**Who needs it**
- A supplier of handling axes to a large car maker. Its contract is renewed every year, so it needs standard interfaces that let motors be exchanged without changing the machine.
- Product: a synchronous servo motor with holding brake and absolute position feedback.
- Volume: 20,000 a year.

**Performance**
- 6.1 Nm continuous at standstill, 21 Nm peak, 6000 rpm, 2.5 kW at full speed.
- Runs from an inverter on 400 V mains, without fan or coolant, at 40 °C.
- Holds at least 8 Nm with the power off.
- Knows its position over at least 3,000 turns after a power loss.

**Fit**
- IEC flange FF115: 98 mm square, pilot 95 j6 x 3 mm, four 9 mm holes on a 115 mm circle.
- M8 socket screws go in from the motor's side.
- Plain shaft end 19 k6 x 40 mm with M6 centre thread.
- One M23 connector for power, brake and data. Its outlet turns through at least 240 degrees.
- At most 245 mm behind the flange face and 100 mm above the shaft axis. Except at the connector and the rating plate, the body stays within the flange's outline.
- At most 8 kg.

**Loads and surroundings**
- 690 N radial at the middle of the shaft end, with a fifth of that axially.
- Bearing life of 15,000 h at 3000 rpm under that load.
- Dust and splashed coolant: IP64.

**Service**
- The position sensor can be changed without disturbing the rotor's bearings.

**Making it**
- The maker is an electric-motor builder with its own winding shop.
- No soldering in final assembly.
- No tool with more than one side-moving core.

# The design

**What the shaft end asks of the bearings**

The belt or pinion pulls with 690 N, 20 mm ahead of the flange face. I put the front bearing's middle 12 mm behind the face and the rear one's at 163.5 mm, a span of 151.5 mm. The front bearing then carries 690 x 183.5 / 151.5 = 836 N and the rear one 146 N.

A 6004 of about 9.9 kN rating would last (9900/836)³ = 1,660 million turns, or 9,200 h at 3000 rpm. That misses 15,000 h. A 6204 of about 13 kN gives some 20,900 h under the radial load alone, so the front bearing is a 6204, 20 x 47 x 14 mm. A 6202, of about 7.8 kN, is ample for the 146 N at the rear.

The front bearing is the fixed one. A keeper plate clamps its outer ring, and a shoulder and a circlip hold its inner ring. The rear bearing slides in its seat against a wave spring, since the aluminium body grows more than the steel shaft: 151.5 x 11.5e-6 x 60 K = 0.1 mm.

The shaft is C45. Its weak place is the circlip groove at the front bearing, 19 mm across. There 690 N x 25 mm bends it with 26 MPa, and 21 Nm twists it with 16 MPa, before the notch is counted. Even a notch factor of 5 gives 190 MPa combined, under C45's 250 MPa or so in rotating bending.

**A body that leaves the mounting screws free**

The M8 screws sit at the corners of the 98 mm flange and their heads are 13 mm across. A full square body would cover them. A round 98 mm tube would clear them, but long M4 screws must also run through its wall. With 4.8 mm channels and about 1.5 mm of metal on each side, the stator shrinks to 82 mm. That costs about 13% of the torque, or 11 mm more stack with its copper and magnets.

I choose a section with flats, slanted faces and four screw ribs. The slanted faces lie 46.5 mm from the axis, 7.2 mm from each mounting hole's centre, so a 6.5 mm head radius passes. The stator can be 88 mm across, with 2.5 mm of wall under the slanted faces. The price is that a normal M8 washer, 8 mm in radius, does not fit, so the tightening torque for bare heads on A380 must still be set.

This section is the same all along, so the housing is a 99 mm length of 6063-T6 extrusion, bored at 88 mm. Flange, rear shield and encoder cover change shape along their length. At 20,000 a year they are die cast in A380 and machined at their fits. Only the shield needs a side core, for the connector's seat.

Four M4 x 110 screws clamp shield and housing to the flange, with 6 mm of thread in it. At about 3.5 kN each, with friction of 0.1 and a 46 mm lever, they hold 64 Nm against the 21 Nm peak.

**Twelve separate teeth**

Twelve slots and ten poles give 500 Hz at 6000 rpm, hence 0.35 mm electrical steel. A one-piece stator would have to be wound through slot openings of 2.7 mm, with room kept free in each slot for the needle. Separate teeth are wound from outside and then welded into a ring. Each carries 64 turns of 0.71 mm wire on two moulded PPS end formers, with PET film along its sides.

A phase has 128 turns in series. I estimate its flux linkage at 0.09 Wb cold, which gives 0.09 x 3142 x 1.22 = 345 V between phases at full speed, under the 400 V supply. The winding's inductance adds to that under load; how much is to be worked out. With hot magnets I expect 0.87 Nm/A. Standstill torque then takes 7 A and loses 3 x 7² x 0.69 ohm = 101 W in the copper. Peak torque should need just under 30 A, with the iron saturating. Flux lost at the stack's ends is not in these figures.

The housing is shrunk on with 0.09 mm. Aluminium outgrows steel by that amount at 88 mm after a rise of about 90 K, so the fit only centres the ring. Epoxy potting carries heat and torque. A 3 mm key sets the angle, and would see less than 20 MPa if it took all 21 Nm. A potted stator cannot be rewound.

**Rotor at 6000 rpm**

Two rows of ten magnets sit on a stamped core. Cogging repeats every 6 degrees with 12 slots and 10 poles, so the rows stand 3 degrees apart. Each magnet of 11.3 g pulls outward with about 100 N. Glue and a glass band hold it; the band alone would see only 15 MPa (159 N on 10.5 mm²). The band is 49.4 mm across in a 50.4 mm bore, a running gap of 0.5 mm. Play in the spigot fits takes at most 0.04 mm of it. Brass rings at both ends are milled for balance.

**Where the brake goes**

A bought spring-applied brake, 72 mm across and 10 Nm, is released by 24 V. Behind the rear bearing it would be easy to reach, but the encoder's taper seat would then start about 38 mm beyond the last bearing instead of 5 mm. I put the brake between stator and rear bearing.

This governs the assembly sizes. The 35 mm bearing passes through the 37 mm bore of the brake magnet and through the disc's teeth. The potted stator, 40.6 mm inside, passes over the 39.6 mm brake hub with 0.5 mm a side. At 10 Nm the hub's key bears with 1000 N on 20 mm², or 50 MPa.

**One connector, and no soldering at the end**

The bought M23 connector sits on the shield, and its elbow turns through 270 degrees against a stop. The leads have spare loops for this.

A wiring board joins the coils in the winding shop and carries a header. Its socket floats in the shield by 0.2 mm along its row and 0.1 mm across, and finds the header as the shield slides on. Brake, encoder and winding sensor have plugs with different keys, so none can be crossed.

The bought encoder counts 4,096 turns. It sits in a 1:10 taper in the shaft's rear end, with a thin spring plate against turning.

**Keeping splash out**

O-rings of 1.5 mm cord seal the three joints of the body, and a flat gasket seals the connector's seat. The keeper's screw holes are blind, so no screw hole leads from the mounting face to the inside. At the shaft I use a 0.3 mm gap ahead of a sealed bearing instead of a lip seal. That avoids one more rubbing lip at 6000 rpm, but it is the motor's weakest seal and is not for standing liquid.

**Order of assembly and service**

1. Weld, wire, shrink and pot the stator.
2. Build and balance the rotor, thread the keeper on, and press both bearings on.
3. Wire the empty shield and fit the brake into it.
4. Set the rotor in the flange and screw the keeper down past the rotor.
5. Slide the stator over the rotor.
6. Release the brake by 24 V, slide the shield on and tighten the four long screws.
7. Fit encoder and cover.

For an encoder change, four M3 screws free the cover, and an M6 screw forces the taper out. The bearings stay put. A brake change means taking the shield off.

**Check against the brief**

- **Standstill torque, peak torque, speed and power:** estimates reach 6.1 Nm, about 22 Nm and 6000 rpm; 4 Nm x 628 rad/s gives 2.5 kW. Peak torque has only 5% in hand, so a field calculation must confirm the stack's length before release. A heat calculation is also due, for 119 W at standstill and 153 W at full speed, brake included. To be tested, with the temperature at 40 °C.
- **Holding torque:** met at the rated 10 Nm against 8 Nm; the brake's maker has to confirm 8 Nm in the hot motor.
- **Position memory:** met, 4,096 turns against 3,000.
- **Flange, pilot, holes and shaft end:** met. M8 heads pass, without washers.
- **Connector:** met, one M23, 270 degrees against 240.
- **Length and height:** met, 219 mm (of 245) behind the face and 90.3 mm (of 100) above the axis.
- **Outline:** met; only the connector, its seat (by 1.5 mm) and the rating plate stand out.
- **Mass:** met, about 6.1 kg of 8.
- **Bearing life:** met by calculation, also when the axial load pulls towards the machine. It then adds to the wave spring's 90 N: 0.56 x 836 + 1.9 x 228 = 901 N, or about 16,700 h. The spring is 3.3 mm high when free. One of 3.8 mm would press with 125 N, and with the axial factor then at 1.85, 0.56 x 836 + 1.85 x 263 = 955 N would leave only about 14,000 h. A 6304 would last longer, but at 52 mm outside it needs a larger hub and keeper. Whether 90 N slides the rear bearing against the grip of its two O-rings has to be tested before release. Grease life is to be tested.
- **Axial load:** met; 138 N is held both ways at the front bearing.
- **IP64:** to be tested, above all at the shaft gap. A leak there calls for a lip seal, which the flange has no room for yet.
- **Encoder change:** met.
- **Volume and making:** 20,000 a year suits the dies. One side core and no soldering in final assembly: both met.

design.py (build123d, millimetres) builds the pieces and their assembly, and ends with product, the parts list, where each made piece names the folder of its shop programs. Its other words: bodies: what moves as one, the first standing still; joins: how the copies of a body hold; joints: a tree, each at 0 in the pose drawn; holds_by: the pair that keeps a setting, or hand, or load; stops: copies that meet at the end of a range; cables: drawn only; order: each copy with the way it comes from, and how far; show: about six seconds of the product at work; stands: false if it is held, hung or bolted down; mounted: what a wall, door or bench holds; in_place: wound, tied or threaded where it sits; carries: the load of its use; yearly: how many are made in a year; spec: the ratings, loads, sizes and flows of such a product; drives: what moves each axis; tools: tool points with their payload; tolerances: datums, sizes and fits that matter, by piece. Part 1 of 3:

FILE: design.py
"""Self-cooled synchronous servo motor with holding brake: 98 flange, 6.1 Nm, 6000 rpm, one M23 connector.

Coaxial pieces are built along their own Z, with Y up. Stations (_Z) count from the flange face toward the shaft end.
"""
import math

from build123d import *


def sin(degrees):
    return math.sin(math.radians(degrees))


def cos(degrees):
    return math.cos(math.radians(degrees))


def tan(degrees):
    return math.tan(math.radians(degrees))


def polar(radius, degrees):
    return radius * cos(degrees), radius * sin(degrees)


def swung(corner, degrees):
    x, y, *radius = corner
    return (x * cos(degrees) - y * sin(degrees), x * sin(degrees) + y * cos(degrees), *radius)


def four_holes(x, y):
    return [(x, y), (-x, y), (-x, -y), (x, -y)]


# Shop sizes
STOCK = 0.5  # left on castings for machining
LEAD = 0.5  # lead-in chamfers
EDGE_BREAK = 0.4  # on edges that a hand meets
DRAFT, CORE_DRAFT = 1, 2
POINT = 140  # drills
PITCH = {2.5: 0.45, 3: 0.5, 4: 0.7, 5: 0.8, 6: 1.0}
CLEAR = {2.5: 2.9, 3: 3.4, 4: 4.5, 5: 5.5}

# Mounting face: IEC 60072-1 flange FF115, pilot 95 j6, shaft end 19 k6 x 40
FRAME, FLANGE_T, FLANGE_R = 98, 9, 9
PILOT_D, PILOT_H = 95, 3
MOUNT_D, MOUNT_HOLES = 9, [polar(115 / 2, 45 + 90 * k) for k in range(4)]
END_D, END_L, END_CHAMFER = 19, 40, 1
END_THREAD, END_THREAD_L, END_HOLE_L, END_CENTRE_D = 6, 16, 21, 9.6  # DIN 332 centre hole
HALF = FRAME / 2

# Section of the body: top flat, slanted face, screw rib, side panel
SLANT, SLANT_ANGLE, EDGE_R, ROOT_R = 46.5, 24, 2, 1.5
PANEL_Y, PANEL_ROOT_Y, RIB_X, RIB_Y, RIB_ROOT_Y = 17.6, 21, 46.8, 30.2, 34.3
TIES = four_holes(43.7, 25)
TIE_D, TIE_L = 4, 110
TIE_CHANNEL_D = 4.8  # extruded with the housing: ISO 273 coarse
DOWEL, DOWEL_D, DOWEL_L = (40.3, -29.2), 3, 8  # one at each end
DOWEL_OUT, DOWEL_SLIP_D, DOWEL_SLIP_L = 3, 3.2, 3.4  # the spigot centres, the dowel only clocks: ISO 273 fine
HOUSING_L, HOUSING_BORE, HOUSING_WALL = 99, 87, 4
REGISTER_D, REGISTER_L = 88, 5
SPIGOT_D, SPIGOT_L, SPIGOT_BORE = 87.98, 4.5, 82  # js7 in the housing's H7, so that it always enters
CORD, GROOVE_W, GROOVE_DEPTH = 1.5, 2, 1.15  # O-rings
HOUSING_SEAL_PATH = [(46.7, 11.7, 10), (34.4, 31.3, 10), (27.6, 46.7, 3.5)]  # a quarter, as (x, y, corner radius)
SEAM_Z = -FLANGE_T - HOUSING_L

# Front flange inside
RECESS_D, RECESS, WEB_Z, WEB_T, LIP_T, LIP_BORE, CLIP_ROOM_D = 89.5, 1.5, -5, 3.5, 1.4, 20.6, 34
FACE_POCKETS, FACE_POCKET_L = [((43, 31.3), (43, 31.8), 5), ((31.5, 43), (25.5, 44.5), 4.4)], 4  # from, to, wide
FRONT_BEARING, FRONT_BEARING_Z = (20, 28.6, 47, 14), -5  # 6204: bore, inner ring, outside, width
FRONT_HUB_D, FLANGE_RIB_T, FLANGE_RIB_Z, KEEPER_BOSS_D = 54, 2.5, -12.5, 8
KEEPER_Z = FRONT_BEARING_Z - FRONT_BEARING[3]
FRONT_HUB_Z = KEEPER_Z + 0.2  # the keeper clamps the narrowest bearing too
KEEPER_T, KEEPER_BORE, KEEPER_D, KEEPER_EAR_R, KEEPER_SCREW_R = 3, 40, 56, 5.5, 29.5
KEEPER_ANGLES = (90, 210, 330)
KEEPER_SCREWS = [polar(KEEPER_SCREW_R, a) for a in KEEPER_ANGLES]
KEEPER_THREAD, KEEPER_THREAD_L, KEEPER_HOLE_L, SINK_D = 3, 7.5, 9, 6.72  # blind holes, so that the mounting face stays shut

# Rear shield; depths count back from its seam with the housing
SHIELD_L, LUG_T, STEP, STEP_R = 76, 5, 68, 3
TOP_DRAFT, SLANT_DRAFT, PANEL_DRAFT, PANEL_END_X = 0.6, 1.3, 0.9, 45.4
CROWN_Y, CROWN_R = 43, 104
# Its inside, with a quarter of the room, of the rear pocket and of the cover's O-ring
ROOM = [(44.4, 10.8, 3), (39, 14.5, 3), (25.7, 44.4, 4)]
REAR_POCKET = [(40.9, 12, 4), (0, 53, 37.5)]
COVER_SEAL_PATH = [(43.1, 13.5, 5), (0, 57.3, 40.2)]
WALL, WALL_T, SPIGOT_SPAN = 64, 4, (21, 36)
SPIGOT_RIB_ANGLES, SPIGOT_RIB_R, SPIGOT_RIB_T = (48, 132, 228, 312), 41.5, 4
WALL_POCKETS, WALL_POCKET_L = [((24, 36), (17, 38.5), 4.4)], 4  # from, to, wide
BRAKE_DEPTH, BRAKE_PILOT_L, SHIELD_RIB_T, BRAKE_ANGLES = 47, 3, 3, (30, 150, 270)
REAR_BEARING, REAR_BEARING_DEPTH, REAR_SEAT_D = (15, 21.4, 35, 11), 50, 35.02  # 6202
SPRING_ROOM, SHOULDER_T, SHOULDER_BORE, REAR_HUB_D, REAR_RECESS_D = 2, 3, 27, 43, 45
REAR_SEAT_END = REAR_BEARING_DEPTH + REAR_BEARING[3] + SPRING_ROOM
REAR_HUB_END = REAR_SEAT_END + SHOULDER_T
COVER_PILOT_D, COVER_PILOT_L = 76, 3
WINDOW_W, WINDOW_Y = 24, (25, 34)
SUPPORT_X, SUPPORT_DEPTH, BOSS_D = 33, 69, 8
SUPPORT_SCREWS = [(SUPPORT_X, 0), (-SUPPORT_X, 0)]
EARTH, EARTH_DEPTH = (20, 25), 60.5
M3_THREAD_L, M3_HOLE_L = 6.5, 8
PORT_D, PORT_FLOOR_Y, PAD_RIB_Y = 20, 36.5, 41.6
# Pad for the connector
PAD_DEPTH, PAD_W, PAD_R, PAD_Y, PAD_BLEND = 49.5, 28, 2.5, 50.5, 0.8
PAD_SCREWS, PAD_THREAD_L, PAD_HOLE_L = four_holes(11.3, 11.3), 5.5, 7  # depths
COVER_Z = SEAM_Z - SHIELD_L

# Encoder cover; depths count back from its seam with the shield
COVER_T, COVER_L, COVER_DRAFT, COVER_WALL, COVER_EDGE_R = 5, 27, 5, 2.8, 1.2
COVER_SCREWS = four_holes(29, 33)
ROOF_R, ROOF_ANGLE, ROOF_ROOT_R = 33.5, 20, 2.5
BAND_X, BAND_BULGE, BAND_Y = 40.8, 1.6, 16.2
BAND_CORNER, BAND_END, BAND_ARCH = (35, 31.2), 35, 4
COVER_LIP_D, COVER_LIP_T, COVER_LIP_SPAN, BAND_ROOM = COVER_PILOT_D - 0.1, 2, 76, (62, 26, 6)

# Stator: 12 segments
TEETH, STACK_Z, STACK_L, SHEET = 12, -33, 70, 0.35
LAYERS = round(STACK_L / SHEET)
LOCK_W, LOCK_H, LOCK_TIGHT, TOOTH_LOCKS = 2.6, 0.2, 0.02, [(28.5, 0), (34.5, 0)]  # half-sheared interlocks, by which the die stacks its sheets into packs
SHRINK_FIT, STATOR_BORE = 0.09, 50.4  # the fit centres the welded ring; hot, the potting holds it in the housing
STATOR_KEY_W, STATOR_KEY_L, STATOR_KEY_X = 3, 32, 43.7  # DIN 6885 B; it clocks the stator
STATOR_KEY_PLAY, KEY_GLUE = 0.01, 0.1  # a side: in the stator's notch, and in the housing's groove
STATOR_KEY_ROOM = 0.4  # between the key and the notch's floor, since the housing's groove is left as extruded
TOOTH_W, TIP_W, TIP_X, YOKE_X, SLOT_R = 8, 10.4, 26.2, 38, 0.5
TONGUE_R, TONGUE_W, TONGUE_H = 41.7, 2.4, 1
PEG_X, PEG_HOLE_D, PEG_D, PEG_L = 38.8, 2, 1.9, 2
BRIDGE_H, BRIDGE_R = 3, 1
INNER_WALL, OUTER_WALL, STANDOFF = (1, 10, 6), (1.8, 16.6, 8.8), (1.4, 2.4, 1.8)  # former: thick, wide, high
POST_X, POST_D, POST_L = YOKE_X + OUTER_WALL[0] / 2, 1.2, 1.5
LINER_T, LINER_L, LINER_LAP, LINER_PLAY = 0.2, STACK_L + 2 * (BRIDGE_H - BRIDGE_R), 3.5, 0.03
COIL_X, COIL_GAP, WIRE_D, COIL_ENDS = (TIP_X + LINER_T, YOKE_X - LINER_T), 2 * (LINER_T + LINER_PLAY), 0.71, (28, 33.5)
TOOTH_ANGLES = [(k + 0.5) * 360 / TEETH for k in range(TEETH)]
STACK_END_Z, STACK_MID_Z = STACK_Z - STACK_L, STACK_Z - STACK_L / 2

# Wiring board
BOARD_D, BOARD_BORE, BOARD_T = 81, 43, 1.6  # the potted bore passes over the brake's hub and the rear bearing
BOARD_Z = STACK_END_Z - OUTER_WALL[2] - STANDOFF[2] - BOARD_T
BOARD_EAR = [(21, 30), (21, 42.2), (4, 42.2), (-6, 38)]
COIL_HOLE_D, POST_HOLE_D, PHASE_HOLE_D = 1, POST_D + 0.2, 1.9

# The stator's header and its socket in the shield, which mate as the shield goes on
HEADER_Y, HEADER_W, HEADER_T, SHROUD_H, SILO_D, SILO_PLAY, SILO_L = 39.6, 6, 3, 6, 4, 0.2, 14.5
LEAD_D, THIN_LEAD_D, SENSOR_LEAD_D, BEND = 2.1, 1, 0.8, 3.1  # 1.5, 0.34 and 0.14 mm2 in ETFE; bends in diameters
LOOP_W = 13.1  # service loop of a phase lead
POWER_PINS = {"U": (-5, 3), "V": (0, 5.8), "W": (5, 3), "PE": (0, -5.6)}  # in the M23 insert
PHASE_PADS = {phase: (POWER_PINS[phase][0] + LOOP_W, HEADER_Y) for phase in "UVW"}
PHASE_PIN_D, SENSOR_PIN_D, PIN_TAIL = 1.6, 0.6, 1
SENSOR_ANGLE, SENSOR_PITCH = 120, 0.9
SENSOR_WELL = (HEADER_Y / tan(SENSOR_ANGLE), HEADER_Y)
SENSOR_PINS = [(SENSOR_WELL[0] + side * SENSOR_PITCH / 2 * cos(SENSOR_ANGLE - 90), HEADER_Y + side * SENSOR_PITCH / 2 * sin(SENSOR_ANGLE - 90)) for side in (1, -1)]
SOCKET_DEPTH, SOCKET_T, SOCKET_BOSS_D, SOCKET_SCREWS = 20, 2.4, 5.8, [(x, 40.7) for x in (PAD_SCREWS[1][0], 1.5)]
SOCKET_THREAD, SOCKET_THREAD_L, SOCKET_HOLE_L = 2.5, 5, 6.5
SOCKET_SHOULDER_D, SOCKET_SHOULDER_L, SOCKET_SCREW_L = 3.5, 2.5, 6.3  # DIN 923
SOCKET_FLOAT = (0.2, 0.1)  # a side, along the row and across it: the socket floats on its screws' shoulders and finds the header
SILO_ROOM = 1.2  # under the silos' tips, so that the shield seats on the housing whatever the stack's length
SILO_Z = BOARD_Z - HEADER_T - SILO_ROOM  # the silos' tips

# Pt1000 in its sleeve, between two coil heads, as (radius, z)
SENSOR_D, SENSOR_L, SLEEVE_WALL, SLEEVE_BEND = 1.8, 8, 0.5, 3
SLEEVE_PATH = [(28.5, STACK_END_Z - 5.2), (HEADER_Y / sin(SENSOR_ANGLE), STACK_END_Z - 8, SLEEVE_BEND), (HEADER_Y / sin(SENSOR_ANGLE), BOARD_Z)]

# Potting
POTTING_Z, POTTING_END_Z, POTTING_BORE, POTTING_REAR_D, POTTING_COVER = STACK_Z + 10, BOARD_Z - 2.4, 51, 81.6, 1.2
POTTING_LUG = [(22.6, 30), (22.6, 43.4, 3), (-17, 43.4, 3), (-17, 30)]

# Rotor: 10 poles in two rows
POLES, SKEW, CORE_FLAT, CORE_BORE, CORE_SHEET = 10, 3, 20.4, 24, 0.5
CORE_HOLE_D, CORE_HOLES = 4, [polar(16.2, 72 * k) for k in range(5)]
CORE_LOCKS, LOCK_ROOM_D = [polar(17.5, 36 + 72 * k) for k in range(5)], 4
CORE_KEY_W, CORE_KEY_PLAY, CORE_KEY_R, CORE_KEYWAY_R = 4, 0.02, 10.7, 10.4
CORE_KEY_ANGLE = 90 - SKEW / 2  # the rear pack is turned over, which staggers the rows
MAGNET_W, MAGNET_T, MAGNET_EDGE, NIB_H, BAND_D = 12.2, 4, 2.5, 0.6, 49.4
ROW_L = STACK_L / 2
MAGNET_L = ROW_L - 0.5  # it goes in between the balance rings on the shortest pack too
PACK = round(ROW_L / CORE_SHEET)
BALANCE_D, BALANCE_T = 46, 3

# Brake, from its mounting face
BRAKE_Z, BRAKE_D, BRAKE_BORE, BRAKE_MAGNET_L = SEAM_Z - BRAKE_DEPTH, 72, 37, 20
BRAKE_SEAT_D = BRAKE_D + 0.1
BRAKE_COIL, BRAKE_SPRING, BRAKE_SPRING_R = (24, 28.2, 16), (5, 12), 31.5
ARMATURE_T, DISC_D, DISC_T, BRAKE_GAP, BRAKE_PLATE_T = 4.8, 58, 5, 0.15, 3
SPACER_D, SPACERS = 5, [polar(32.5, a) for a in (90, 210, 330)]
BRAKE_SCREWS, BRAKE_THREAD_L = [polar(31, a) for a in BRAKE_ANGLES], 12
BRAKE_DOWEL, BRAKE_PLUG, ARMATURE_BORE = polar(31, 210), polar(31.5, 115), 41
HUB_Z, HUB_L, HUB_BORE, HUB_NECK_D = -123, 16, 20, 32
SPLINES, SPLINE_D, SPLINE_L, SPLINE_PLAY = 20, (36.6, 39.6), 9, 0.03  # the rear bearing passes through the disc's teeth
KEY_W, KEY_L, KEYWAY_DEPTH = 6, 14, 3.5  # DIN 6885 A
KEY_Z = HUB_Z - HUB_L / 2

# Shaft behind the flange
CLIP_D, CLIP_T, CLIP_GROOVE_W = 19, 1.2, 1.3  # DIN 471
CLIP_GROOVES = (FRONT_BEARING_Z, HUB_Z - HUB_L - CLIP_GROOVE_W)  # rear flanks
REAR_BEARING_Z, SHAFT_END_Z = SEAM_Z - REAR_BEARING_DEPTH, SEAM_Z - REAR_HUB_END
SHAFT_STEPS = [  # diameter, rear end
    (END_D + 0.01, 0),
    (FRONT_BEARING[0] + 0.01, KEEPER_Z),
    (27, STACK_Z + BALANCE_T),
    (CORE_BORE + 0.04, STACK_END_Z - BALANCE_T - 1),
    (22.5, HUB_Z),
    (HUB_BORE + 0.02, HUB_Z - HUB_L - 4),
    (19.2, REAR_BEARING_Z),  # the abutment of a 6202
    (REAR_BEARING[0] + 0.01, SHAFT_END_Z),
]
SHAFT_LEADS = (LEAD, LEAD, 0, 0.3, 0, LEAD)  # from the collar back; the shoulders for the brake's hub and the rear bearing keep their whole face
K6_LARGE, K6_SMALL, PILOT_J6 = [-0.008, 0.005], [-0.009, 0.002], [-0.009, 0.013]  # ISO 286 about the sizes as drawn: 19 and 20 k6, 15 k6, 95 j6
TAPER_D, TAPER, TAPER_L, TAPER_THREAD_L, TAPER_HOLE_L = 9.25, 1 / 10, 11, 24, 28
CORE_KEYWAY = (HUB_Z, STACK_Z)  # centres of its ends

# Encoder and its torque support
SUPPORT_T, SUPPORT_BORE, SUPPORT_EAR_R, SUPPORT_ANGLE = 0.4, 15, 4, 30
ARM_X, ARM_Y, ARM_W, ARM_PAD_X, ARM_ROOTS, ARM_GAP, SUPPORT_WAIST = 25, 17, 2, -8.5, (16.5, 10), 1.6, (-7.4, 11, 12)  # in axes turned by SUPPORT_ANGLE
ENCODER_Z = SEAM_Z - SUPPORT_DEPTH - SUPPORT_T
ENCODER_D, ENCODER_L, ENCODER_FOOT, ENCODER_SHAFT_D, ENCODER_SHAFT_L = 52, 28, 1, 14, 22.7
FORCING_D, FORCING_L, FORCING_CLEAR = 6, 8, 6.4  # an M6 screw in this thread forces the taper out
ENCODER_SCREWS, PLUG_TIGHT = [swung((ARM_PAD_X, ARM_Y), SUPPORT_ANGLE + a) for a in (0, 180)], 0.06
PLUG, PLUG_R, PLUG_DEPTH, PLUG_ANGLES = (7, 5, 4), 25.5, 5, (90, 106)  # long, wide, thick
ENCODER_CODE, SENSOR_CODE, BRAKE_CODE = 1, 0, -1.8  # where each plug has its key, so that it enters no other socket

# M23 connector, from the middle of its seat; the mouth looks along -X
BASE_T, NECK_D, NECK_H, NECK_BORE, JOURNAL_D, JOURNAL_H = 3.8, 24, 7, 18, 21.4, 14
PASSAGE_D, NECK_TOP, SMALL_CORD, SWIVEL_SEAL_Z = 17.6, 31, 1, 10.5
HOOD_SEAL, HOOD_SEAL_T, HOOD_SEAL_ROOM = (2.8, 12.4), 0.8, 0.65  # its reach in X and Y
GASKET_D, GASKET_T, GASKET_ROOM = 26, 1, 0.8
MOUTH_Z, MOUTH_X, SLEEVE_END_X, INSERT_X = 26, -24, -40, (-31, -20)
ELBOW_ROWS = [  # x, half width, bottom, top, radius below, bevel above, radius at the bevel's edges
    (0, 13.5, 8.5, 39.8, 4.5, 2.2, 0.8),
    (-8, 13.5, 8.5, 39.8, 4.6, 2.3, 0.9),
    (-16, 13.4, 8.6, 39.6, 5.6, 3.8, 2),
    (-21, 13.2, 9.6, 39.3, 9, 5.8, 7),
    (MOUTH_X, 13, 12.6, 39, 12.6, 7.4, 12.3),
]
HOOD_SEAM, HOOD_SCREWS, HOOD_SCREW_Z = (-5.3, 33.6, 9), [(4.8, 10.6), (4.8, -10.6)], 36.6
SWIVEL, STOP_ANGLES, STOP_R = (-180, 90), (236, 249), 13.8  # range
SIGNAL_PINS = {"brake+": (-6.8, -1.6), "brake-": (6.8, -1.6), "data+": (-1.9, -0.6), "data-": (1.9, -0.6)}
PIN_X, CHAMBER_D, CHAMBER_L, EARTH_SPRING_L = (-38, -18), 17.2, 4, 3
CONNECTOR_X, CONNECTOR_Z = SEAM_Z - PAD_DEPTH, HALF + PAD_Y

LUG_SHEET, LUG_BARREL_D, LUG_L = 0.8, 3.4, 13.5  # earth lug
WAVE_SPRING, WAVE_GAP = (34.4, 28, 0.5), 1.5  # outside, bore, strip; between its ends
WASHER = (8, 4.3, 0.5)  # DIN 6798, drawn flat
PLATE_L, PLATE_W, PLATE_T, PLATE_R = 60, 28, 0.2, 2  # rating plate

UP = (Align.CENTER, Align.CENTER, Align.MIN)
DOWN = (Align.CENTER, Align.CENTER, Align.MAX)


# ---------------------------------------------------------------- sketches

def rounded(before, corner, after):
    """Start, middle and end of the arc that rounds a corner (x, y, radius); a sharp corner is one point."""
    point = Vector(*corner[:2])
    if len(corner) < 3:
        return [point]
    back, on = ((Vector(*c[:2]) - point).normalized() for c in (before, after))
    half = back.get_angle(on) / 2
    return [point + back * corner[2] / tan(half), point + (back + on).normalized() * corner[2] * (1 / sin(half) - 1), point + on * corner[2] / tan(half)]


def outline(corners, plane=Plane.XY):
    """A closed outline through corners (x, y) or (x, y, radius)."""
    turns = [rounded(corners[k - 1], c, corners[(k + 1) % len(corners)]) for k, c in enumerate(corners)]
    edges = []
    for last, turn in zip([turns[-1], *turns], turns):
        edges += [Edge.make_line(last[-1], turn[0])] + ([Edge.make_three_point_arc(*turn)] if len(turn) > 1 else [])
    with BuildSketch(plane) as sketch:
        make_face(edges)
    return sketch.sketch


def arc_corners(radius, first, last, lead, end_r, count=2):
    """Corners for an arc about the origin that runs out straight over lead degrees at both ends."""
    half = (last - first - 2 * lead) / (2 * count)
    apexes = [(*polar(radius / cos(half), first + lead + k * half), radius - 0.01) for k in range(1, 2 * count, 2)]
    return [(*polar(radius / cos(lead), first), end_r), *apexes, (*polar(radius / cos(lead), last), end_r)]


def half_section(corners):
    """(radius, z) corners, to be revolved about Z."""
    return outline(corners, Plane.XZ)


def all_round(quarter):
    """A quarter's corners, mirrored about both axes."""
    upper = quarter + [(-x, y, *r) for x, y, *r in quarter[::-1] if x]
    return upper + [(-x, -y, *r) for x, y, *r in upper if y]


def bore_section(d, depth, thread=None, thread_l=0):
    """A blind hole from z = 0 down, with the drill's point; a thread is plain at its major diameter."""
    mouth = [(thread / 2, 0), (thread / 2, -thread_l), (d / 2, -thread_l)] if thread else [(d / 2, 0)]
    return [(0, 0), *mouth, (d / 2, -depth), (0, -depth - d / 2 / tan(POINT / 2))]


def blind_hole(d, depth, thread_l=0):
    with BuildPart() as hole:
        revolve(half_section(bore_section(d - PITCH[d], depth, d, thread_l) if thread_l else bore_section(d, depth)), Axis.Z)
    return hole.part


def slant_x(y, inset=0):
    return (SLANT - inset - y * sin(SLANT_ANGLE)) / cos(SLANT_ANGLE)


def body_corners(top=HALF, inset=0, panel=(HALF, PANEL_Y), root_y=PANEL_ROOT_Y, ribs=False, bulge=0):
    crown = [(panel[0] + bulge, 0, 12 * panel[1] / bulge)] if bulge else []
    rib = [(RIB_X - inset, RIB_Y - inset, ROOT_R), (slant_x(RIB_ROOT_Y - inset, inset), RIB_ROOT_Y - inset, EDGE_R)]
    root = [(slant_x(root_y, inset), root_y, ROOT_R)]
    return all_round([*crown, (*panel, EDGE_R), *(rib if ribs else root), (slant_x(top, inset), top, EDGE_R)])


def corner_voids():
    """The four hollows between the bore and the corners of the top and bottom flats."""
    top, inner = HALF - HOUSING_WALL, REGISTER_D / 2 + 2
    void = [(slant_x(top, HOUSING_WALL), top, 1.5), (12, top, 1), (*polar(inner / cos(7), 61), inner - 8), (slant_x(32, HOUSING_WALL), 32, 1)]
    return [[(sx * x, sy * y, r) for x, y, r in void][::sx * sy] for sx, sy in four_holes(1, 1)]


def keyway_corners():
    """The key's groove in the housing's bore, behind the first tooth."""
    floor, y = STATOR_KEY_X + STATOR_KEY_ROOM + STATOR_KEY_W / 2, STATOR_KEY_W / 2 + KEY_GLUE
    return [swung(c, TOOTH_ANGLES[0]) for c in ((floor, -y, 0.3), (floor, y, 0.3), (floor - STATOR_KEY_W, y), (floor - STATOR_KEY_W, -y))]


def shield_corners(depth, ribs=False):
    fall = HALF - PANEL_END_X - SHIELD_L * tan(PANEL_DRAFT)
    panel = (HALF - depth * tan(PANEL_DRAFT) - fall * (depth / SHIELD_L) ** 2, PANEL_Y - depth * tan(PANEL_DRAFT) * 0.8)
    return body_corners(HALF - depth * tan(TOP_DRAFT), depth * tan(SLANT_DRAFT), panel, PANEL_ROOT_Y - depth * tan(DRAFT), ribs)


def cover_inset(depth):
    return SHIELD_L * tan(SLANT_DRAFT) + depth * tan(COVER_DRAFT)


def cover_corners(depth):
    part = depth / COVER_L
    start_y = PANEL_Y - SHIELD_L * tan(PANEL_DRAFT) * 0.8
    panel = (PANEL_END_X + (BAND_X - PANEL_END_X) * part, start_y + (BAND_Y - start_y) * part)
    return body_corners(HALF, cover_inset(depth), panel, PANEL_ROOT_Y - SHIELD_L * tan(DRAFT) - depth * tan(CORE_DRAFT), bulge=0.1 + BAND_BULGE * part)


def above_crown(z0, z1, crown_y):
    """What is taken off the top between two stations to leave the shallow crown."""
    axis = Axis((0, CROWN_Y - CROWN_R, 0), (0, 0, 1))
    corners = [(crown_y, z0, STEP_R), (crown_y - (z0 - z1) * tan(DRAFT), z1), (FRAME, z1), (FRAME, z0)]
    with BuildPart() as relief:
        revolve(outline(corners, Plane.YZ).rotate(axis, -25), axis, 50)
    return relief.part


def seal_groove(quarter):
    with BuildSketch() as groove:
        for side, mode in ((1, Mode.ADD), (-1, Mode.SUBTRACT)):
            make_face(outline(all_round(quarter)).wire().offset_2d(side * GROOVE_W / 2).edges(), mode=mode)
    return groove.sketch


def pockets(slots, z):
    """Slots that core a thick place, in all four quarters."""
    with BuildSketch(Plane.XY.offset(z)) as sketch:
        for start, end, wide in slots:
            for sx, sy in four_holes(1, 1):
                SlotArc(Edge.make_line((sx * start[0], sy * start[1]), (sx * end[0], sy * end[1])), wide)
    return sketch.sketch


def spigot_corners(z, way):
    """A spigot from its end to its shoulder at z; it points along way."""
    r = SPIGOT_D / 2
    return [(x, z + way * along) for x, along in ((SPIGOT_BORE / 2 - 1, SPIGOT_L), (r - LEAD, SPIGOT_L), (r, SPIGOT_L - LEAD), (r, 0))]


def spigot_cut(z, way):
    far = z + way * (SPIGOT_L + 2)
    return half_section([*spigot_corners(z, way), (FRAME, z), (FRAME, far), (SPIGOT_BORE / 2 - 1, far)])


# ---------------------------------------------------------------- castings and housing

KEEPER_CORE_D = KEEPER_THREAD - PITCH[KEEPER_THREAD] - 0.1


def flange_casting():
    back, web, hub_end, front = -FLANGE_T - STOCK, WEB_Z - WEB_T, FRONT_HUB_Z - STOCK, PILOT_H + STOCK
    pilot, spigot, seat, hub = PILOT_D / 2 + STOCK, SPIGOT_D / 2 + STOCK, FRONT_BEARING[2] / 2 - STOCK, FRONT_HUB_D / 2
    with BuildPart() as casting:
        with BuildSketch(Plane.XY.offset(back)):
            RectangleRounded(FRAME, FRAME, FLANGE_R)
        extrude(amount=FLANGE_T + 2 * STOCK, taper=DRAFT)
        chamfer(casting.edges().group_by(Axis.Z)[-1], STOCK + EDGE_BREAK)
        Cylinder(PILOT_D / 2 - 1, FRAME, mode=Mode.SUBTRACT)
        revolve(half_section([
            (LIP_BORE / 2 - STOCK - 0.2, -RECESS), (hub, -RECESS, 1), (hub + 0.3, WEB_Z, 1), (RECESS_D / 2 - 0.5, WEB_Z, 1), (RECESS_D / 2, front), (pilot - 0.2, front), (pilot, STOCK),
            (pilot, back), (spigot + 0.2, back), (spigot, back - SPIGOT_L), (SPIGOT_BORE / 2, back - SPIGOT_L), (SPIGOT_BORE / 2 - 0.4, web, 1),
            (hub + 0.6, web, 1), (hub, hub_end), (seat + 0.1, hub_end), (seat - 0.6, FRONT_BEARING_Z - STOCK),
            (CLIP_ROOM_D / 2 + 0.3, FRONT_BEARING_Z - STOCK), (CLIP_ROOM_D / 2, -RECESS - LIP_T, 0.8), (LIP_BORE / 2 - STOCK, -RECESS - LIP_T)]), Axis.Z)
        for z, outer, start in ((FLANGE_RIB_Z, SPIGOT_BORE / 2, KEEPER_ANGLES[0]), (-RECESS - 0.5, RECESS_D / 2, 0)):
            with BuildSketch(Plane.XY.offset(z)):
                with PolarLocations((hub + outer) / 2, 6, start):
                    Rectangle(outer - hub + 2, FLANGE_RIB_T)
            extrude(amount=WEB_Z - WEB_T / 2 - z, taper=-2 * CORE_DRAFT)
        with Locations(*[(x, y, hub_end) for x, y in KEEPER_SCREWS]):
            Cone(KEEPER_BOSS_D / 2, KEEPER_BOSS_D / 2 + 0.5, web + 1 - hub_end, align=UP)
            Cone(KEEPER_CORE_D / 2, KEEPER_CORE_D / 2 - 0.25, KEEPER_THREAD_L, align=UP, mode=Mode.SUBTRACT)
        revolve(half_section([(0, FRONT_BEARING_Z - STOCK), (seat - 0.6, FRONT_BEARING_Z - STOCK), (seat + 0.1, hub_end), (0, hub_end)]), Axis.Z, mode=Mode.SUBTRACT)
        for holes, d in ((MOUNT_HOLES, MOUNT_D - 0.6), (TIES, TIE_D - PITCH[TIE_D] - 0.2)):
            with Locations(*[(x, y, back) for x, y in holes]):
                Cone(d / 2 - 0.35, d / 2, FLANGE_T + 2 * STOCK, align=UP, mode=Mode.SUBTRACT)
        extrude(pockets(FACE_POCKETS, STOCK), FACE_POCKET_L + STOCK, dir=(0, 0, -1), taper=3 * CORE_DRAFT, mode=Mode.SUBTRACT)
        chamfer(casting.edges(Select.LAST).group_by(Axis.Z)[-1], STOCK + EDGE_BREAK)
    return casting.part


def make_front_flange():
    pilot, seat = PILOT_D / 2, FRONT_BEARING[2] / 2
    with BuildPart() as flange:
        add(flange_casting())
        revolve(half_section([(0, PILOT_H), (pilot - LEAD, PILOT_H), (pilot, PILOT_H - LEAD), (pilot, 0), (FRAME, 0), (FRAME, 9), (0, 9)]), Axis.Z, mode=Mode.SUBTRACT)
        revolve(spigot_cut(-FLANGE_T, -1), Axis.Z, mode=Mode.SUBTRACT)
        chamfer(flange.faces().filter_by(Plane.XY).sort_by_distance((HALF, 0, -FLANGE_T))[0].outer_wire().edges(), EDGE_BREAK)
        extrude(Pos(0, 0, -FLANGE_T) * seal_groove(HOUSING_SEAL_PATH), GROOVE_DEPTH, dir=(0, 0, 1), mode=Mode.SUBTRACT)
        revolve(half_section([(0, FRONT_BEARING_Z), (seat, FRONT_BEARING_Z), (seat, FRONT_HUB_Z + LEAD), (seat + LEAD, FRONT_HUB_Z), (HALF, FRONT_HUB_Z), (HALF, -HALF), (0, -HALF)]), Axis.Z, mode=Mode.SUBTRACT)
        Hole(LIP_BORE / 2)
        with Locations(*MOUNT_HOLES):
            Hole(MOUNT_D / 2)
        chamfer(flange.edges(Select.LAST).filter_by(GeomType.CIRCLE), EDGE_BREAK)
        with Locations(*TIES):
            Hole(TIE_D / 2)
        with Locations(*[Location((x, y, FRONT_HUB_Z), (180, 0, 0)) for x, y in KEEPER_SCREWS]):
            add(blind_hole(KEEPER_THREAD, KEEPER_HOLE_L, KEEPER_THREAD_L), mode=Mode.SUBTRACT)
        with Locations(Location((*DOWEL, -FLANGE_T), (180, 0, 0))):
            add(blind_hole(DOWEL_SLIP_D, DOWEL_SLIP_L), mode=Mode.SUBTRACT)
    return flange.part


HOUSING_SEAT_Z, DOWEL_HOLE_L = STACK_Z + FLANGE_T, DOWEL_L - DOWEL_OUT + 0.6


def make_stator_housing():
    register, end = REGISTER_D / 2, -HOUSING_L
    with BuildPart() as housing:
        extrude(outline(body_corners(ribs=True)), HOUSING_L, dir=(0, 0, -1))
        for void in (*corner_voids(), keyway_corners()):
            extrude(outline(void), HOUSING_L, dir=(0, 0, -1), mode=Mode.SUBTRACT)
        with Locations(*TIES):
            Hole(TIE_CHANNEL_D / 2)
        revolve(half_section([
            (0, 0), (register + LEAD, 0), (register, -2 * LEAD), (register, -REGISTER_L), (HOUSING_BORE / 2, -REGISTER_L), (HOUSING_BORE / 2, HOUSING_SEAT_Z),
            (register, HOUSING_SEAT_Z), (register, end + 2 * LEAD), (register + LEAD, end), (0, end)]), Axis.Z, mode=Mode.SUBTRACT)
        with Locations(DOWEL, Location((*DOWEL, end), (180, 0, 0))):
            add(blind_hole(DOWEL_D, DOWEL_HOLE_L), mode=Mode.SUBTRACT)
    return housing.part


def shield_skin():
    with BuildPart() as skin:
        loft([outline(shield_corners(d), Plane.XY.offset(-d)) for d in (LUG_T, SHIELD_L / 2, SHIELD_L + STOCK)])
        with PolarLocations(0, 2):
            add(above_crown(-STEP, -SHIELD_L - 4, CROWN_Y + (SHIELD_L - STEP) * tan(DRAFT)), mode=Mode.SUBTRACT)
        behind = skin.edges().filter_by(lambda e: e.bounding_box().max.Z < 0.1 - STEP and e.center().Z > -SHIELD_L and abs(e.center().Y) > RIB_Y)
        fillet(behind.filter_by(lambda e: abs(e.center().X) > 1 or abs(e.center().Y) > CROWN_Y + STEP_R + 1), ROOT_R)
        loft([outline(shield_corners(d, ribs=True), Plane.XY.offset(-d)) for d in (-STOCK, LUG_T)], ruled=True)
    return skin.part


def shield_room():
    """The room round the brake, with an even wall all round it, less the ribs under the spigot and the socket's two bosses."""
    r, top, through = SOCKET_BOSS_D / 2, SPIGOT_L + STOCK, WALL + WALL_POCKET_L + 1
    with BuildPart() as room:
        extrude(outline(all_round(ROOM), Plane.XY.offset(top)), top + WALL, dir=(0, 0, -1), taper=SLANT_DRAFT)
        fillet(room.edges().group_by(Axis.Z)[0], 1)
        extrude(pockets(WALL_POCKETS, -WALL), WALL_POCKET_L, dir=(0, 0, -1), taper=3 * CORE_DRAFT)
        rib = [(SPIGOT_RIB_R, -SPIGOT_RIB_T / 2, 1), (HALF, -SPIGOT_RIB_T / 2), (HALF, SPIGOT_RIB_T / 2), (SPIGOT_RIB_R, SPIGOT_RIB_T / 2, 1)]
        for angle in SPIGOT_RIB_ANGLES:
            extrude(outline([swung(c, angle) for c in rib], Plane.XY.offset(top)), top + through, dir=(0, 0, -1), taper=-DRAFT, mode=Mode.SUBTRACT)
        for x, y in SOCKET_SCREWS:
            boss = [(x - r, y - r, r - 0.1), (x + r, y - r, r - 0.1), (x + r, HALF), (x - r, HALF)]
            extrude(outline(boss, Plane.XY.offset(-SOCKET_DEPTH)), through - SOCKET_DEPTH, dir=(0, 0, -1), taper=-DRAFT, mode=Mode.SUBTRACT)
    return room.part


PAD = Plane((0, PAD_Y, -PAD_DEPTH), x_dir=(1, 0, 0), z_dir=(0, 1, 0))


def port_core():
    with BuildPart() as core:
        with Locations(PAD.offset(STOCK)):
            Cone(PORT_D / 2 - STOCK - 0.8, PORT_D / 2 - STOCK, PAD_Y - PORT_FLOOR_Y, align=DOWN)
    return core.part


def shield_casting():
    top, floor, spigot, seat = STOCK - BRAKE_DEPTH, -WALL - WALL_T, SPIGOT_D / 2 + STOCK, REAR_SEAT_D / 2 - STOCK
    sunk = top + WALL + 1  # ribs and bosses end inside the wall
    with BuildPart() as casting:
        add(shield_skin())
        first, last = SPIGOT_SPAN
        with BuildSketch(Plane.XY.offset(STOCK)):
            for start in (first, -last, 180 + first, 180 - last):
                Polygon(*[polar(r, start + a) for r, a in ((SPIGOT_BORE / 2 - 2, 0), (HALF, 0), (HALF, last - first), (SPIGOT_BORE / 2 - 2, last - first))], align=None)
            with Locations(*[Rot(0, 0, a) * Pos(spigot, 0) for a in SPIGOT_RIB_ANGLES]):
                Rectangle(2 * SPIGOT_L, SPIGOT_RIB_T + 1)
            Circle(spigot + 0.25, mode=Mode.INTERSECT)
        extrude(amount=SPIGOT_L, taper=3)
        with BuildSketch(PAD.offset(STOCK)):
            RectangleRounded(PAD_W, PAD_W, PAD_R)
        extrude(amount=-4, taper=-3)
        fillet(casting.edges().filter_by(lambda e: HALF - 1 < e.center().Y < HALF and max(abs(e.center().X), abs(e.center().Z + PAD_DEPTH)) < PAD_W / 2 + 1), PAD_BLEND)
        add(shield_room(), mode=Mode.SUBTRACT)
        with BuildSketch(Plane.XY.offset(top)):
            Circle(REAR_HUB_D / 2)
            with PolarLocations(0, 3, BRAKE_ANGLES[0]):
                Rectangle(HALF - 5.5, SHIELD_RIB_T, align=(Align.MIN, Align.CENTER))
            with Locations(*BRAKE_SCREWS):
                Circle(BOSS_D / 2 - 0.3)
            fillet(vertices().filter_by(lambda v: Vector(v.X, v.Y).length < BRAKE_D / 2), 1.5)
        extrude(amount=-sunk, taper=-DRAFT * 1.5)
        with BuildSketch(Plane.XY.offset(BRAKE_PILOT_L - BRAKE_DEPTH)):
            with PolarLocations(BRAKE_SEAT_D / 2 - STOCK, 3, BRAKE_ANGLES[0]):
                Rectangle(HALF - 5 - BRAKE_SEAT_D / 2, SHIELD_RIB_T - 0.4, align=(Align.MIN, Align.CENTER))
        extrude(amount=-BRAKE_PILOT_L, taper=-CORE_DRAFT)
        with Locations((*BRAKE_DOWEL, top)):
            Cone(DOWEL_D + 0.6, DOWEL_D, sunk, align=DOWN)
        with BuildSketch(Plane.XY.offset(PAD_W / 2 + 2 - PAD_DEPTH)):
            with Locations((PAD_SCREWS[0][0], PAD_RIB_Y + 2)):
                RectangleRounded(5, 4, 1.5)
        extrude(amount=PAD_DEPTH - PAD_W / 2 - 2 - WALL - 1, taper=-DRAFT)
        with Locations((*EARTH, -EARTH_DEPTH)):
            Cone(BOSS_D / 2 + 0.4, BOSS_D / 2, WALL + 1 - EARTH_DEPTH, align=DOWN)
        revolve(half_section([
            (0, top), (seat + 0.1, top), (seat - 0.7, STOCK - REAR_SEAT_END), (SHOULDER_BORE / 2 + 0.3, STOCK - REAR_SEAT_END), (SHOULDER_BORE / 2, -REAR_HUB_END),
            (REAR_RECESS_D / 2, -REAR_HUB_END, 0.8), (REAR_RECESS_D / 2 + 1, floor), (0, floor)]), Axis.Z, mode=Mode.SUBTRACT)
        extrude(outline(all_round(REAR_POCKET), Plane.XY.offset(-SHIELD_L - STOCK)), SHIELD_L + STOCK + floor, dir=(0, 0, 1), taper=3, mode=Mode.SUBTRACT)
        with Locations(*[(x, y, floor) for x, y in SUPPORT_SCREWS]):
            Cone(BOSS_D / 2 - 0.5, BOSS_D / 2, SUPPORT_DEPTH + STOCK + floor, align=DOWN)
        with BuildSketch(Plane.XY.offset(floor)):
            with Locations((0, sum(WINDOW_Y) / 2)):
                RectangleRounded(WINDOW_W, WINDOW_Y[1] - WINDOW_Y[0], 3)
        extrude(amount=WALL_T, taper=4, mode=Mode.SUBTRACT)
        with Locations(*[(x, y, -SHIELD_L - STOCK) for x, y in COVER_SCREWS]):
            Cone((3 - PITCH[3]) / 2 - 0.05, (3 - PITCH[3]) / 2 - 0.3, M3_HOLE_L + STOCK, align=UP, mode=Mode.SUBTRACT)
        add(port_core(), mode=Mode.SUBTRACT)
    return casting.part


BRAKE_PILOT = [(BRAKE_SEAT_D / 2 + 2 * LEAD, BRAKE_PILOT_L - BRAKE_DEPTH), (BRAKE_SEAT_D / 2, BRAKE_PILOT_L - BRAKE_DEPTH - 2 * LEAD), (BRAKE_SEAT_D / 2, -BRAKE_DEPTH)]


def make_rear_shield():
    seat, end = REAR_SEAT_D / 2, -SHIELD_L
    with BuildPart() as shield:
        add(shield_casting())
        revolve(spigot_cut(0, 1), Axis.Z, mode=Mode.SUBTRACT)
        with Locations((0, 0, SPIGOT_L)):
            Cylinder(SPIGOT_D / 2, 1, align=UP, mode=Mode.SUBTRACT)
        revolve(half_section([
            (0, BRAKE_PILOT_L - BRAKE_DEPTH), *BRAKE_PILOT, (seat + LEAD, -BRAKE_DEPTH), (seat, -BRAKE_DEPTH - LEAD), (seat, -REAR_SEAT_END), (0, -REAR_SEAT_END)]), Axis.Z, mode=Mode.SUBTRACT)
        revolve(half_section([
            (0, end + COVER_PILOT_L + 1), (COVER_PILOT_D / 2, end + COVER_PILOT_L + 1), (COVER_PILOT_D / 2, end), (FRAME, end), (FRAME, end - 2), (0, end - 2)]), Axis.Z, mode=Mode.SUBTRACT)
        extrude(seal_groove(HOUSING_SEAL_PATH), GROOVE_DEPTH, dir=(0, 0, -1), mode=Mode.SUBTRACT)
        extrude(Pos(0, 0, end) * seal_groove(COVER_SEAL_PATH), GROOVE_DEPTH, dir=(0, 0, 1), mode=Mode.SUBTRACT)
        with Locations(*[(x, y, -SUPPORT_DEPTH) for x, y in SUPPORT_SCREWS]):
            Cylinder(BOSS_D / 2 + 1, 1, align=DOWN, mode=Mode.SUBTRACT)
            Cylinder(3 / 2, SUPPORT_DEPTH - WALL, align=UP, mode=Mode.SUBTRACT)
        with Locations(*TIES):
            Cylinder(CLEAR[TIE_D] / 2, LUG_T, align=DOWN, mode=Mode.SUBTRACT)
        for holes, d in ((BRAKE_SCREWS, CLEAR[4]), ([BRAKE_DOWEL], DOWEL_SLIP_D), ([EARTH], 4)):
            with Locations(*[(x, y, -WALL - WALL_T) for x, y in holes]):
                Cylinder(d / 2, WALL + WALL_T - BRAKE_DEPTH, align=UP, mode=Mode.SUBTRACT)
        with Locations(*[(x, y, -SOCKET_DEPTH) for x, y in SOCKET_SCREWS]):
            add(blind_hole(SOCKET_THREAD, SOCKET_HOLE_L, SOCKET_THREAD_L), mode=Mode.SUBTRACT)
        with Locations(DOWEL):
            add(blind_hole(DOWEL_SLIP_D, DOWEL_SLIP_L), mode=Mode.SUBTRACT)
        with Locations(*[Location((x, y, end), (180, 0, 0)) for x, y in COVER_SCREWS]):
            add(blind_hole(3, M3_HOLE_L, M3_THREAD_L), mode=Mode.SUBTRACT)
        with Locations(PAD):
            Box(2 * PAD_W, 2 * PAD_W, 2, align=UP, mode=Mode.SUBTRACT)
            Cylinder(PORT_D / 2, PAD_Y - PORT_FLOOR_Y, align=DOWN, mode=Mode.SUBTRACT)
            with Locations(*PAD_SCREWS):
                add(blind_hole(2.5, PAD_HOLE_L, PAD_THREAD_L), mode=Mode.SUBTRACT)
    return shield.part


def roof_corners(radius, reach):
    """Two flanks that lean on a round crown, above and below."""
    return all_round([(reach, (radius - reach * sin(ROOF_ANGLE)) / cos(ROOF_ANGLE)), (0, radius / cos(ROOF_ANGLE), radius)])


def cover_band():
    """The side panels, wrapped round the end of the cover."""
    start, (corner_x, corner) = COVER_L - 4, BAND_CORNER
    side = [(BAND_X - 0.6, -start), (BAND_X - 1.1, -COVER_L), (corner_x, -corner)]
    with BuildPart() as band:
        with BuildSketch(Plane.XZ):
            with BuildLine():
                Polyline(*side[::-1], *[(-x, z) for x, z in side])
                ThreePointArc(side[-1], (0, -BAND_END), (-corner_x, -corner))
            make_face()
            fillet(vertices().filter_by(lambda v: v.Y < -start - 1), 5)
        extrude(amount=HALF, both=True)
        arches = [all_round([(HALF, y - BAND_ARCH * (HALF / BAND_X - 1)), (0, y + BAND_ARCH, 300)]) for y in (BAND_Y + 0.6, BAND_Y - 0.6)]
        loft([outline(arch, Plane.XY.offset(-d)) for arch, d in zip(arches, (start, BAND_END + 1))], ruled=True, mode=Mode.INTERSECT)
        fillet(band.edges().filter_by(lambda e: e.center().Z < -start - 0.1 and abs(e.center().Y) > BAND_Y / 2), EDGE_R)
    return band.part


def cover_skin():
    with BuildPart() as roof:
        loft([outline(roof_corners(ROOF_R - d * tan(DRAFT), HALF - d * tan(DRAFT)), Plane.XY.offset(-COVER_T - d)) for d in (0, COVER_L - COVER_T)], ruled=True)
        fillet(roof.edges().group_by(Axis.Z)[0].filter_by(lambda e: abs(e.center().Y) > 1), EDGE_R)
        with Locations((0, 0, -COVER_T)):
            Box(2 * FRAME, 2 * FRAME, 2 * COVER_T, align=UP)
        fillet(roof.edges().filter_by(lambda e: abs(e.center().Z + COVER_T) < 0.01 and BAND_Y < abs(e.center().Y) < HALF), ROOF_ROOT_R)

    def on_slant(edge):
        x, y, z = edge.center()
        return z < 0 and abs(y) > PANEL_ROOT_Y - 0.5 and abs(slant_x(abs(y), cover_inset(-z)) - abs(x)) < 0.2

    with BuildPart() as skin:
        loft([outline(cover_corners(d), Plane.XY.offset(-d)) for d in (-STOCK, COVER_L + 1)], ruled=True)
        add(roof.part, mode=Mode.INTERSECT)
        with PolarLocations(0, 2):
            add(above_crown(COVER_T, -COVER_L, CROWN_Y + COVER_T * tan(DRAFT)), mode=Mode.SUBTRACT)
        crown_rims = skin.edges().filter_by(lambda e: abs(e.center().Z + COVER_T) < 0.01 and abs(e.center().Y) > CROWN_Y - 1)
        fillet(skin.edges().filter_by(on_slant) + crown_rims, COVER_EDGE_R)
        add(cover_band())
    return skin.part


def cover_room():
    floor = COVER_WALL - COVER_L

    def corners(side, shoulder, roof):
        return all_round([(*side, 3), (shoulder, (roof - shoulder * sin(ROOF_ANGLE)) / cos(ROOF_ANGLE), 5), (0, roof / cos(ROOF_ANGLE), roof)])

    with BuildPart() as room:
        loft([outline(corners((40.8, 12.5), 31.5, ROOF_R - COVER_WALL), Plane.XY.offset(STOCK)),
              outline(corners((37.6, 12.5), 30.5, ROOF_R - COVER_WALL - 0.9), Plane.XY.offset(floor))], ruled=True)
        fillet(room.edges().group_by(Axis.Z)[0], 1)
        with BuildSketch(Plane.XY.offset(floor)):
            RectangleRounded(*BAND_ROOM[:2], 6)
        extrude(amount=-BAND_ROOM[2], taper=2 * CORE_DRAFT)
        fillet(room.edges().group_by(Axis.Z)[0], EDGE_R)
    return room.part


def cover_casting():
    with BuildPart() as casting:
        add(cover_skin())
        with BuildSketch(Plane.XY.offset(STOCK)):
            for middle in (90, 270):
                SlotArc(Edge.make_circle((COVER_LIP_D - COVER_LIP_T + STOCK) / 2, start_angle=middle - COVER_LIP_SPAN / 2, end_angle=middle + COVER_LIP_SPAN / 2), COVER_LIP_T + STOCK + 0.4)
        extrude(amount=COVER_PILOT_L, dir=(0, 0, 1), taper=4)
        add(cover_room(), mode=Mode.SUBTRACT)
    return casting.part


def make_encoder_cover():
    lip = COVER_LIP_D / 2
    with BuildPart() as cover:
        add(cover_casting())
        revolve(half_section([(0, COVER_PILOT_L), (lip - LEAD, COVER_PILOT_L), (lip, COVER_PILOT_L - LEAD), (lip, 0), (FRAME, 0), (FRAME, 9), (0, 9)]), Axis.Z, mode=Mode.SUBTRACT)
        with Locations(*COVER_SCREWS):
            Cylinder(CLEAR[3] / 2, COVER_T, align=DOWN, mode=Mode.SUBTRACT)
    return cover.part


def eared_ring(d, ears, ear_x, ear_r):
    """Corners of a disc with ears at those angles."""
    root, span = math.degrees(math.asin(ear_r * cos(5) / (d / 2))), 360 / len(ears)
    tip = [(ear_x + ear_r, y, ear_r - 0.5) for y in (-ear_r, ear_r)]
    return [swung(c, a) for a in ears for c in (*tip, *arc_corners(d / 2, root, span - root, 5, 1.5))]


def keeper_corners():
    return eared_ring(KEEPER_D, KEEPER_ANGLES, KEEPER_SCREW_R, KEEPER_EAR_R)


def make_bearing_keeper():
    with BuildPart() as keeper:
        extrude(outline(keeper_corners()), KEEPER_T, dir=(0, 0, 1))
        Hole(KEEPER_BORE / 2)
        with Locations(*[Location(xy, (180, 0, 0)) for xy in KEEPER_SCREWS]):
            CounterSinkHole(CLEAR[KEEPER_THREAD] / 2, SINK_D / 2, counter_sink_angle=90)
    return keeper.part

def support_corners():
    """A diagonal bar; from each of its ends one arm runs to an ear on the shield, and one at right angles to a pad on the encoder."""
    (ear_x, ear_y), r, w, (root_x, root_y) = swung(SUPPORT_SCREWS[0], -SUPPORT_ANGLE), SUPPORT_EAR_R, ARM_W / 2, ARM_ROOTS
    tip, slot = r - 0.5, ARM_GAP / 2 - 0.1
    ear = [(ARM_X - w, ear_y - r, tip), (ear_x + r, ear_y - r, tip), (ear_x + r, ear_y + r, tip), (ARM_X + w, ear_y + r, 1.5)]
    pad = [(ARM_PAD_X + r, ARM_Y + w, 1), (ARM_PAD_X + r, ARM_Y + r, 1.8), (ARM_PAD_X - r, ARM_Y + r, tip), (ARM_PAD_X - r, ARM_Y - r + 0.6, tip - 0.5), (ARM_PAD_X + r, ARM_Y - r + 0.6, 1.3), (ARM_PAD_X + r, ARM_Y - w, 1)]
    bar = [(root_x, ARM_Y - w, slot), (root_x, ARM_Y - w - ARM_GAP, slot), SUPPORT_WAIST, (w + ARM_GAP - ARM_X, -root_y, slot), (w - ARM_X, -root_y, slot)]
    return [swung(c, SUPPORT_ANGLE + a) for a in (0, 180) for c in (*ear, (ARM_X + w, ARM_Y + w, 3), *pad, *bar)]


def make_torque_support():
    """Stiff about the axis; one pair of arms gives one way across it, the other at right angles to that, and all four along the axis."""
    with BuildPart() as support:
        extrude(outline(support_corners()), SUPPORT_T, dir=(0, 0, 1))
        Hole(SUPPORT_BORE / 2)
        with Locations(*SUPPORT_SCREWS, *ENCODER_SCREWS):
            Hole(CLEAR[3] / 2)
    return support.part


def make_connector_gasket():
    return ring(GASKET_D, PORT_D, GASKET_T)


def make_rating_plate():
    with BuildPart() as plate:
        with BuildSketch():
            RectangleRounded(PLATE_L, PLATE_W, PLATE_R)
        extrude(amount=PLATE_T)
    return plate.part


# ---------------------------------------------------------------- stator

def tooth_corners():
    """One segment, its tooth along X, with a tongue on one side, a groove on the other, and a notch for resin or key in its back."""
    half, outer, bore = 180 / TEETH, (REGISTER_D + SHRINK_FIT) / 2, STATOR_BORE / 2
    tip = math.degrees(math.asin(TIP_W / 2 / bore))
    flank = [(*polar(bore / cos(2), tip), 0.3), (TIP_X, TIP_W / 2, 0.3), (TIP_X, TOOTH_W / 2, SLOT_R), (YOKE_X, TOOTH_W / 2, SLOT_R), (YOKE_X, YOKE_X * tan(half), 0.3)]
    tongue = [(TONGUE_R - TONGUE_W / 2, 0, 0.3), (TONGUE_R - TONGUE_W / 4, TONGUE_H, 0.3), (TONGUE_R + TONGUE_W / 4, TONGUE_H, 0.3), (TONGUE_R + TONGUE_W / 2, 0, 0.3), (outer / cos(1), 0, 0.3)]
    y = STATOR_KEY_W / 2 + STATOR_KEY_PLAY
    edge = math.degrees(math.asin(y * cos(1) / outer))
    back = [(STATOR_KEY_X - y, y, 0.3), (*polar(outer / cos(1), edge), 0.3), (*polar(outer / cos((half - edge) / 2 - 1), (half + edge) / 2), outer)]
    return [(bore / cos(tip - 2), 0, bore), *[(x, -y, r) for x, y, r in flank], *[swung(c, -half) for c in tongue],
            *[(x, -y, r) for x, y, r in back[::-1]], *back, *[swung(c, half) for c in tongue[::-1]], *flank[::-1]]


def interlocked(corners, sheet, locks):
    """A sheet with its interlocks: pegs above, pits below."""
    with BuildPart() as blank:
        extrude(outline(corners), sheet, dir=(0, 0, 1))
        with Locations(*[(x, y, sheet) for x, y in locks]):
            Box(LOCK_W, LOCK_W, LOCK_H, align=UP)
        with Locations(*locks):
            Box(LOCK_W - LOCK_TIGHT, LOCK_W - LOCK_TIGHT, LOCK_H, align=UP, mode=Mode.SUBTRACT)
    return blank.part


def make_stator_lamination():
    with BuildPart() as lamination:
        add(interlocked(tooth_corners(), SHEET, TOOTH_LOCKS))
        with Locations((PEG_X, 0)):
            Hole(PEG_HOLE_D / 2)
    return lamination.part


def make_coil_former():
    with BuildPart() as former:
        extrude(outline([(TOOTH_W / 2, 0), (TOOTH_W / 2, BRIDGE_H, BRIDGE_R), (-TOOTH_W / 2, BRIDGE_H, BRIDGE_R), (-TOOTH_W / 2, 0)], Plane.YZ.offset(TIP_X - 0.5)), YOKE_X - TIP_X + 1, dir=(1, 0, 0))
        for x, (thick, wide, high) in ((TIP_X - INNER_WALL[0] / 2, INNER_WALL), (YOKE_X + OUTER_WALL[0] / 2, OUTER_WALL)):
            with BuildSketch():
                with Locations((x, 0)):
                    Rectangle(thick, wide)
            extrude(amount=high, taper=DRAFT)
            fillet(former.edges(Select.LAST).filter_by(Axis.X).group_by(Axis.Z)[-1], 2)
        with BuildSketch(Plane.XY.offset(OUTER_WALL[2])):
            with Locations((POST_X, 0)):
                Rectangle(*STANDOFF[:2])
        extrude(amount=STANDOFF[2], taper=DRAFT)
        with Locations((POST_X, 0, OUTER_WALL[2] + STANDOFF[2])):
            Cone(POST_D / 2, POST_D / 2 - 0.1, POST_L, align=UP)
        with Locations(*TOOTH_LOCKS):
            Cone(LOCK_ROOM_D / 2, LOCK_ROOM_D / 2 - 0.1, 2 * LOCK_H, align=UP, mode=Mode.SUBTRACT)
        with Locations((PEG_X, 0, 0)):
            Cone(PEG_D / 2 - 0.05, PEG_D / 2, PEG_L, align=DOWN)
    return former.part


def slot_y(x, gap):
    """What lies so far short of the slot's middle plane."""
    return x * tan(180 / TEETH) - gap / cos(180 / TEETH)


def liner_corners(side=0):
    """The film's middle from end to end, or its outer (1) or inner (-1) face: short flap, tooth tip, tooth, yoke, long flap."""
    inset, radius = LINER_T * (1 - side) / 2, SLOT_R - LINER_T * (1 - side) / 2
    tip, yoke, tooth, short, long = TIP_X + inset, YOKE_X - inset, TOOTH_W / 2 + inset, LINER_PLAY + inset, COIL_GAP - LINER_T + inset

    def end(x, gap):
        return swung((x / cos(180 / TEETH), -gap), 180 / TEETH)

    start = TIP_X + 2 * SLOT_R
    return [end(start + LINER_LAP, short), (tip, slot_y(tip, short), radius), (tip, tooth, radius), (yoke, tooth, radius), (yoke, slot_y(yoke, long), radius), end(start, long)]


def make_slot_liner():
    """It wraps the coil's side; its two flaps are folded over each other after winding, and part the phases."""
    with BuildPart() as liner:
        extrude(outline(liner_corners(1) + liner_corners(-1)[::-1]), LINER_L / 2, both=True)
    return liner.part


def coil_build(x):
    """How thick the winding lies at x: it fills its half of the slot."""
    return slot_y(x, COIL_GAP) - TOOTH_W / 2 - LINER_T


COIL_CORE = (TOOTH_W + 2 * LINER_T, STACK_L + 2 * BRIDGE_H)  # what the wire is wound on


def coil_body(first, last):
    """The winding's outside between two stations along the tooth, with its two wire ends."""
    with BuildPart() as body:
        for x in (first, last):
            with BuildSketch(Plane.YZ.offset(x)):
                RectangleRounded(*[size + 2 * coil_build(x) for size in COIL_CORE], BRIDGE_R + coil_build(x))
        loft(ruled=True)
        with Locations(*[(x, 0, -COIL_CORE[1] / 2 - 1) for x in COIL_ENDS]):
            Cylinder(WIRE_D / 2, STACK_MID_Z - COIL_CORE[1] / 2 - BOARD_Z, align=DOWN)
    return body.part


def make_coil():
    """64 turns, drawn as one body"""
    with BuildPart() as coil:
        add(coil_body(*COIL_X))
        with BuildSketch(Plane.YZ):
            RectangleRounded(*COIL_CORE, BRIDGE_R)
        extrude(amount=HALF, mode=Mode.SUBTRACT)
        chamfer(coil.edges().filter_by(lambda e: min(abs(e.center().X - x) for x in COIL_X) < 0.01), SLOT_R - LINER_T)
    return coil.part


def board_outline():
    with BuildSketch() as board:
        Circle(BOARD_D / 2)
        Polygon(*BOARD_EAR, align=None)
        fillet(vertices().filter_by(lambda v: v.Y > 1), 1.5)
        Circle(BOARD_BORE / 2, mode=Mode.SUBTRACT)
    return board.sketch


def make_wiring_board():
    with BuildPart() as board:
        extrude(board_outline(), BOARD_T)
        for radius, d in (*[(x, COIL_HOLE_D) for x in COIL_ENDS], (POST_X, POST_HOLE_D)):
            with PolarLocations(radius, TEETH, TOOTH_ANGLES[0]):
                Hole(d / 2)
        with Locations(*PHASE_PADS.values()):
            Hole(PHASE_HOLE_D / 2)
    return board.part


SENSOR_PLANE = Plane((0, 0, 0), x_dir=(*polar(1, SENSOR_ANGLE), 0), z_dir=(*polar(1, SENSOR_ANGLE - 90), 0))


def sleeve_stops():
    """The sleeve's closed end, the start, middle and end of its bend, and its mouth."""
    return [SENSOR_PLANE.from_local_coords(p) for p in (Vector(SLEEVE_PATH[0]), *rounded(*SLEEVE_PATH), Vector(SLEEVE_PATH[2]))]


def sleeve_plane(along=0):
    first, second, *_ = sleeve_stops()
    return Plane(first, z_dir=second - first).offset(along)


def sleeve_body(d, along=0):
    _, *bend, mouth = sleeve_stops()
    with BuildPart() as body:
        with BuildLine():
            Line(sleeve_plane(along).origin, bend[0])
            ThreePointArc(*bend)
            Line(bend[-1], mouth)
        with BuildSketch(sleeve_plane(along)):
            Circle(d / 2)
        sweep()
    return body.part


def make_sensor_sleeve():
    """Two shrunk layers round the sensor and its leads, all the way to the header, drawn as one"""
    with BuildPart() as sleeve:
        add(sleeve_body(SENSOR_D + 2 * SLEEVE_WALL))
        add(sleeve_body(SENSOR_D, 2 * SLEEVE_WALL), mode=Mode.SUBTRACT)
    return sleeve.part


def make_temperature_sensor():
    return ring(SENSOR_D, 0, SENSOR_L)
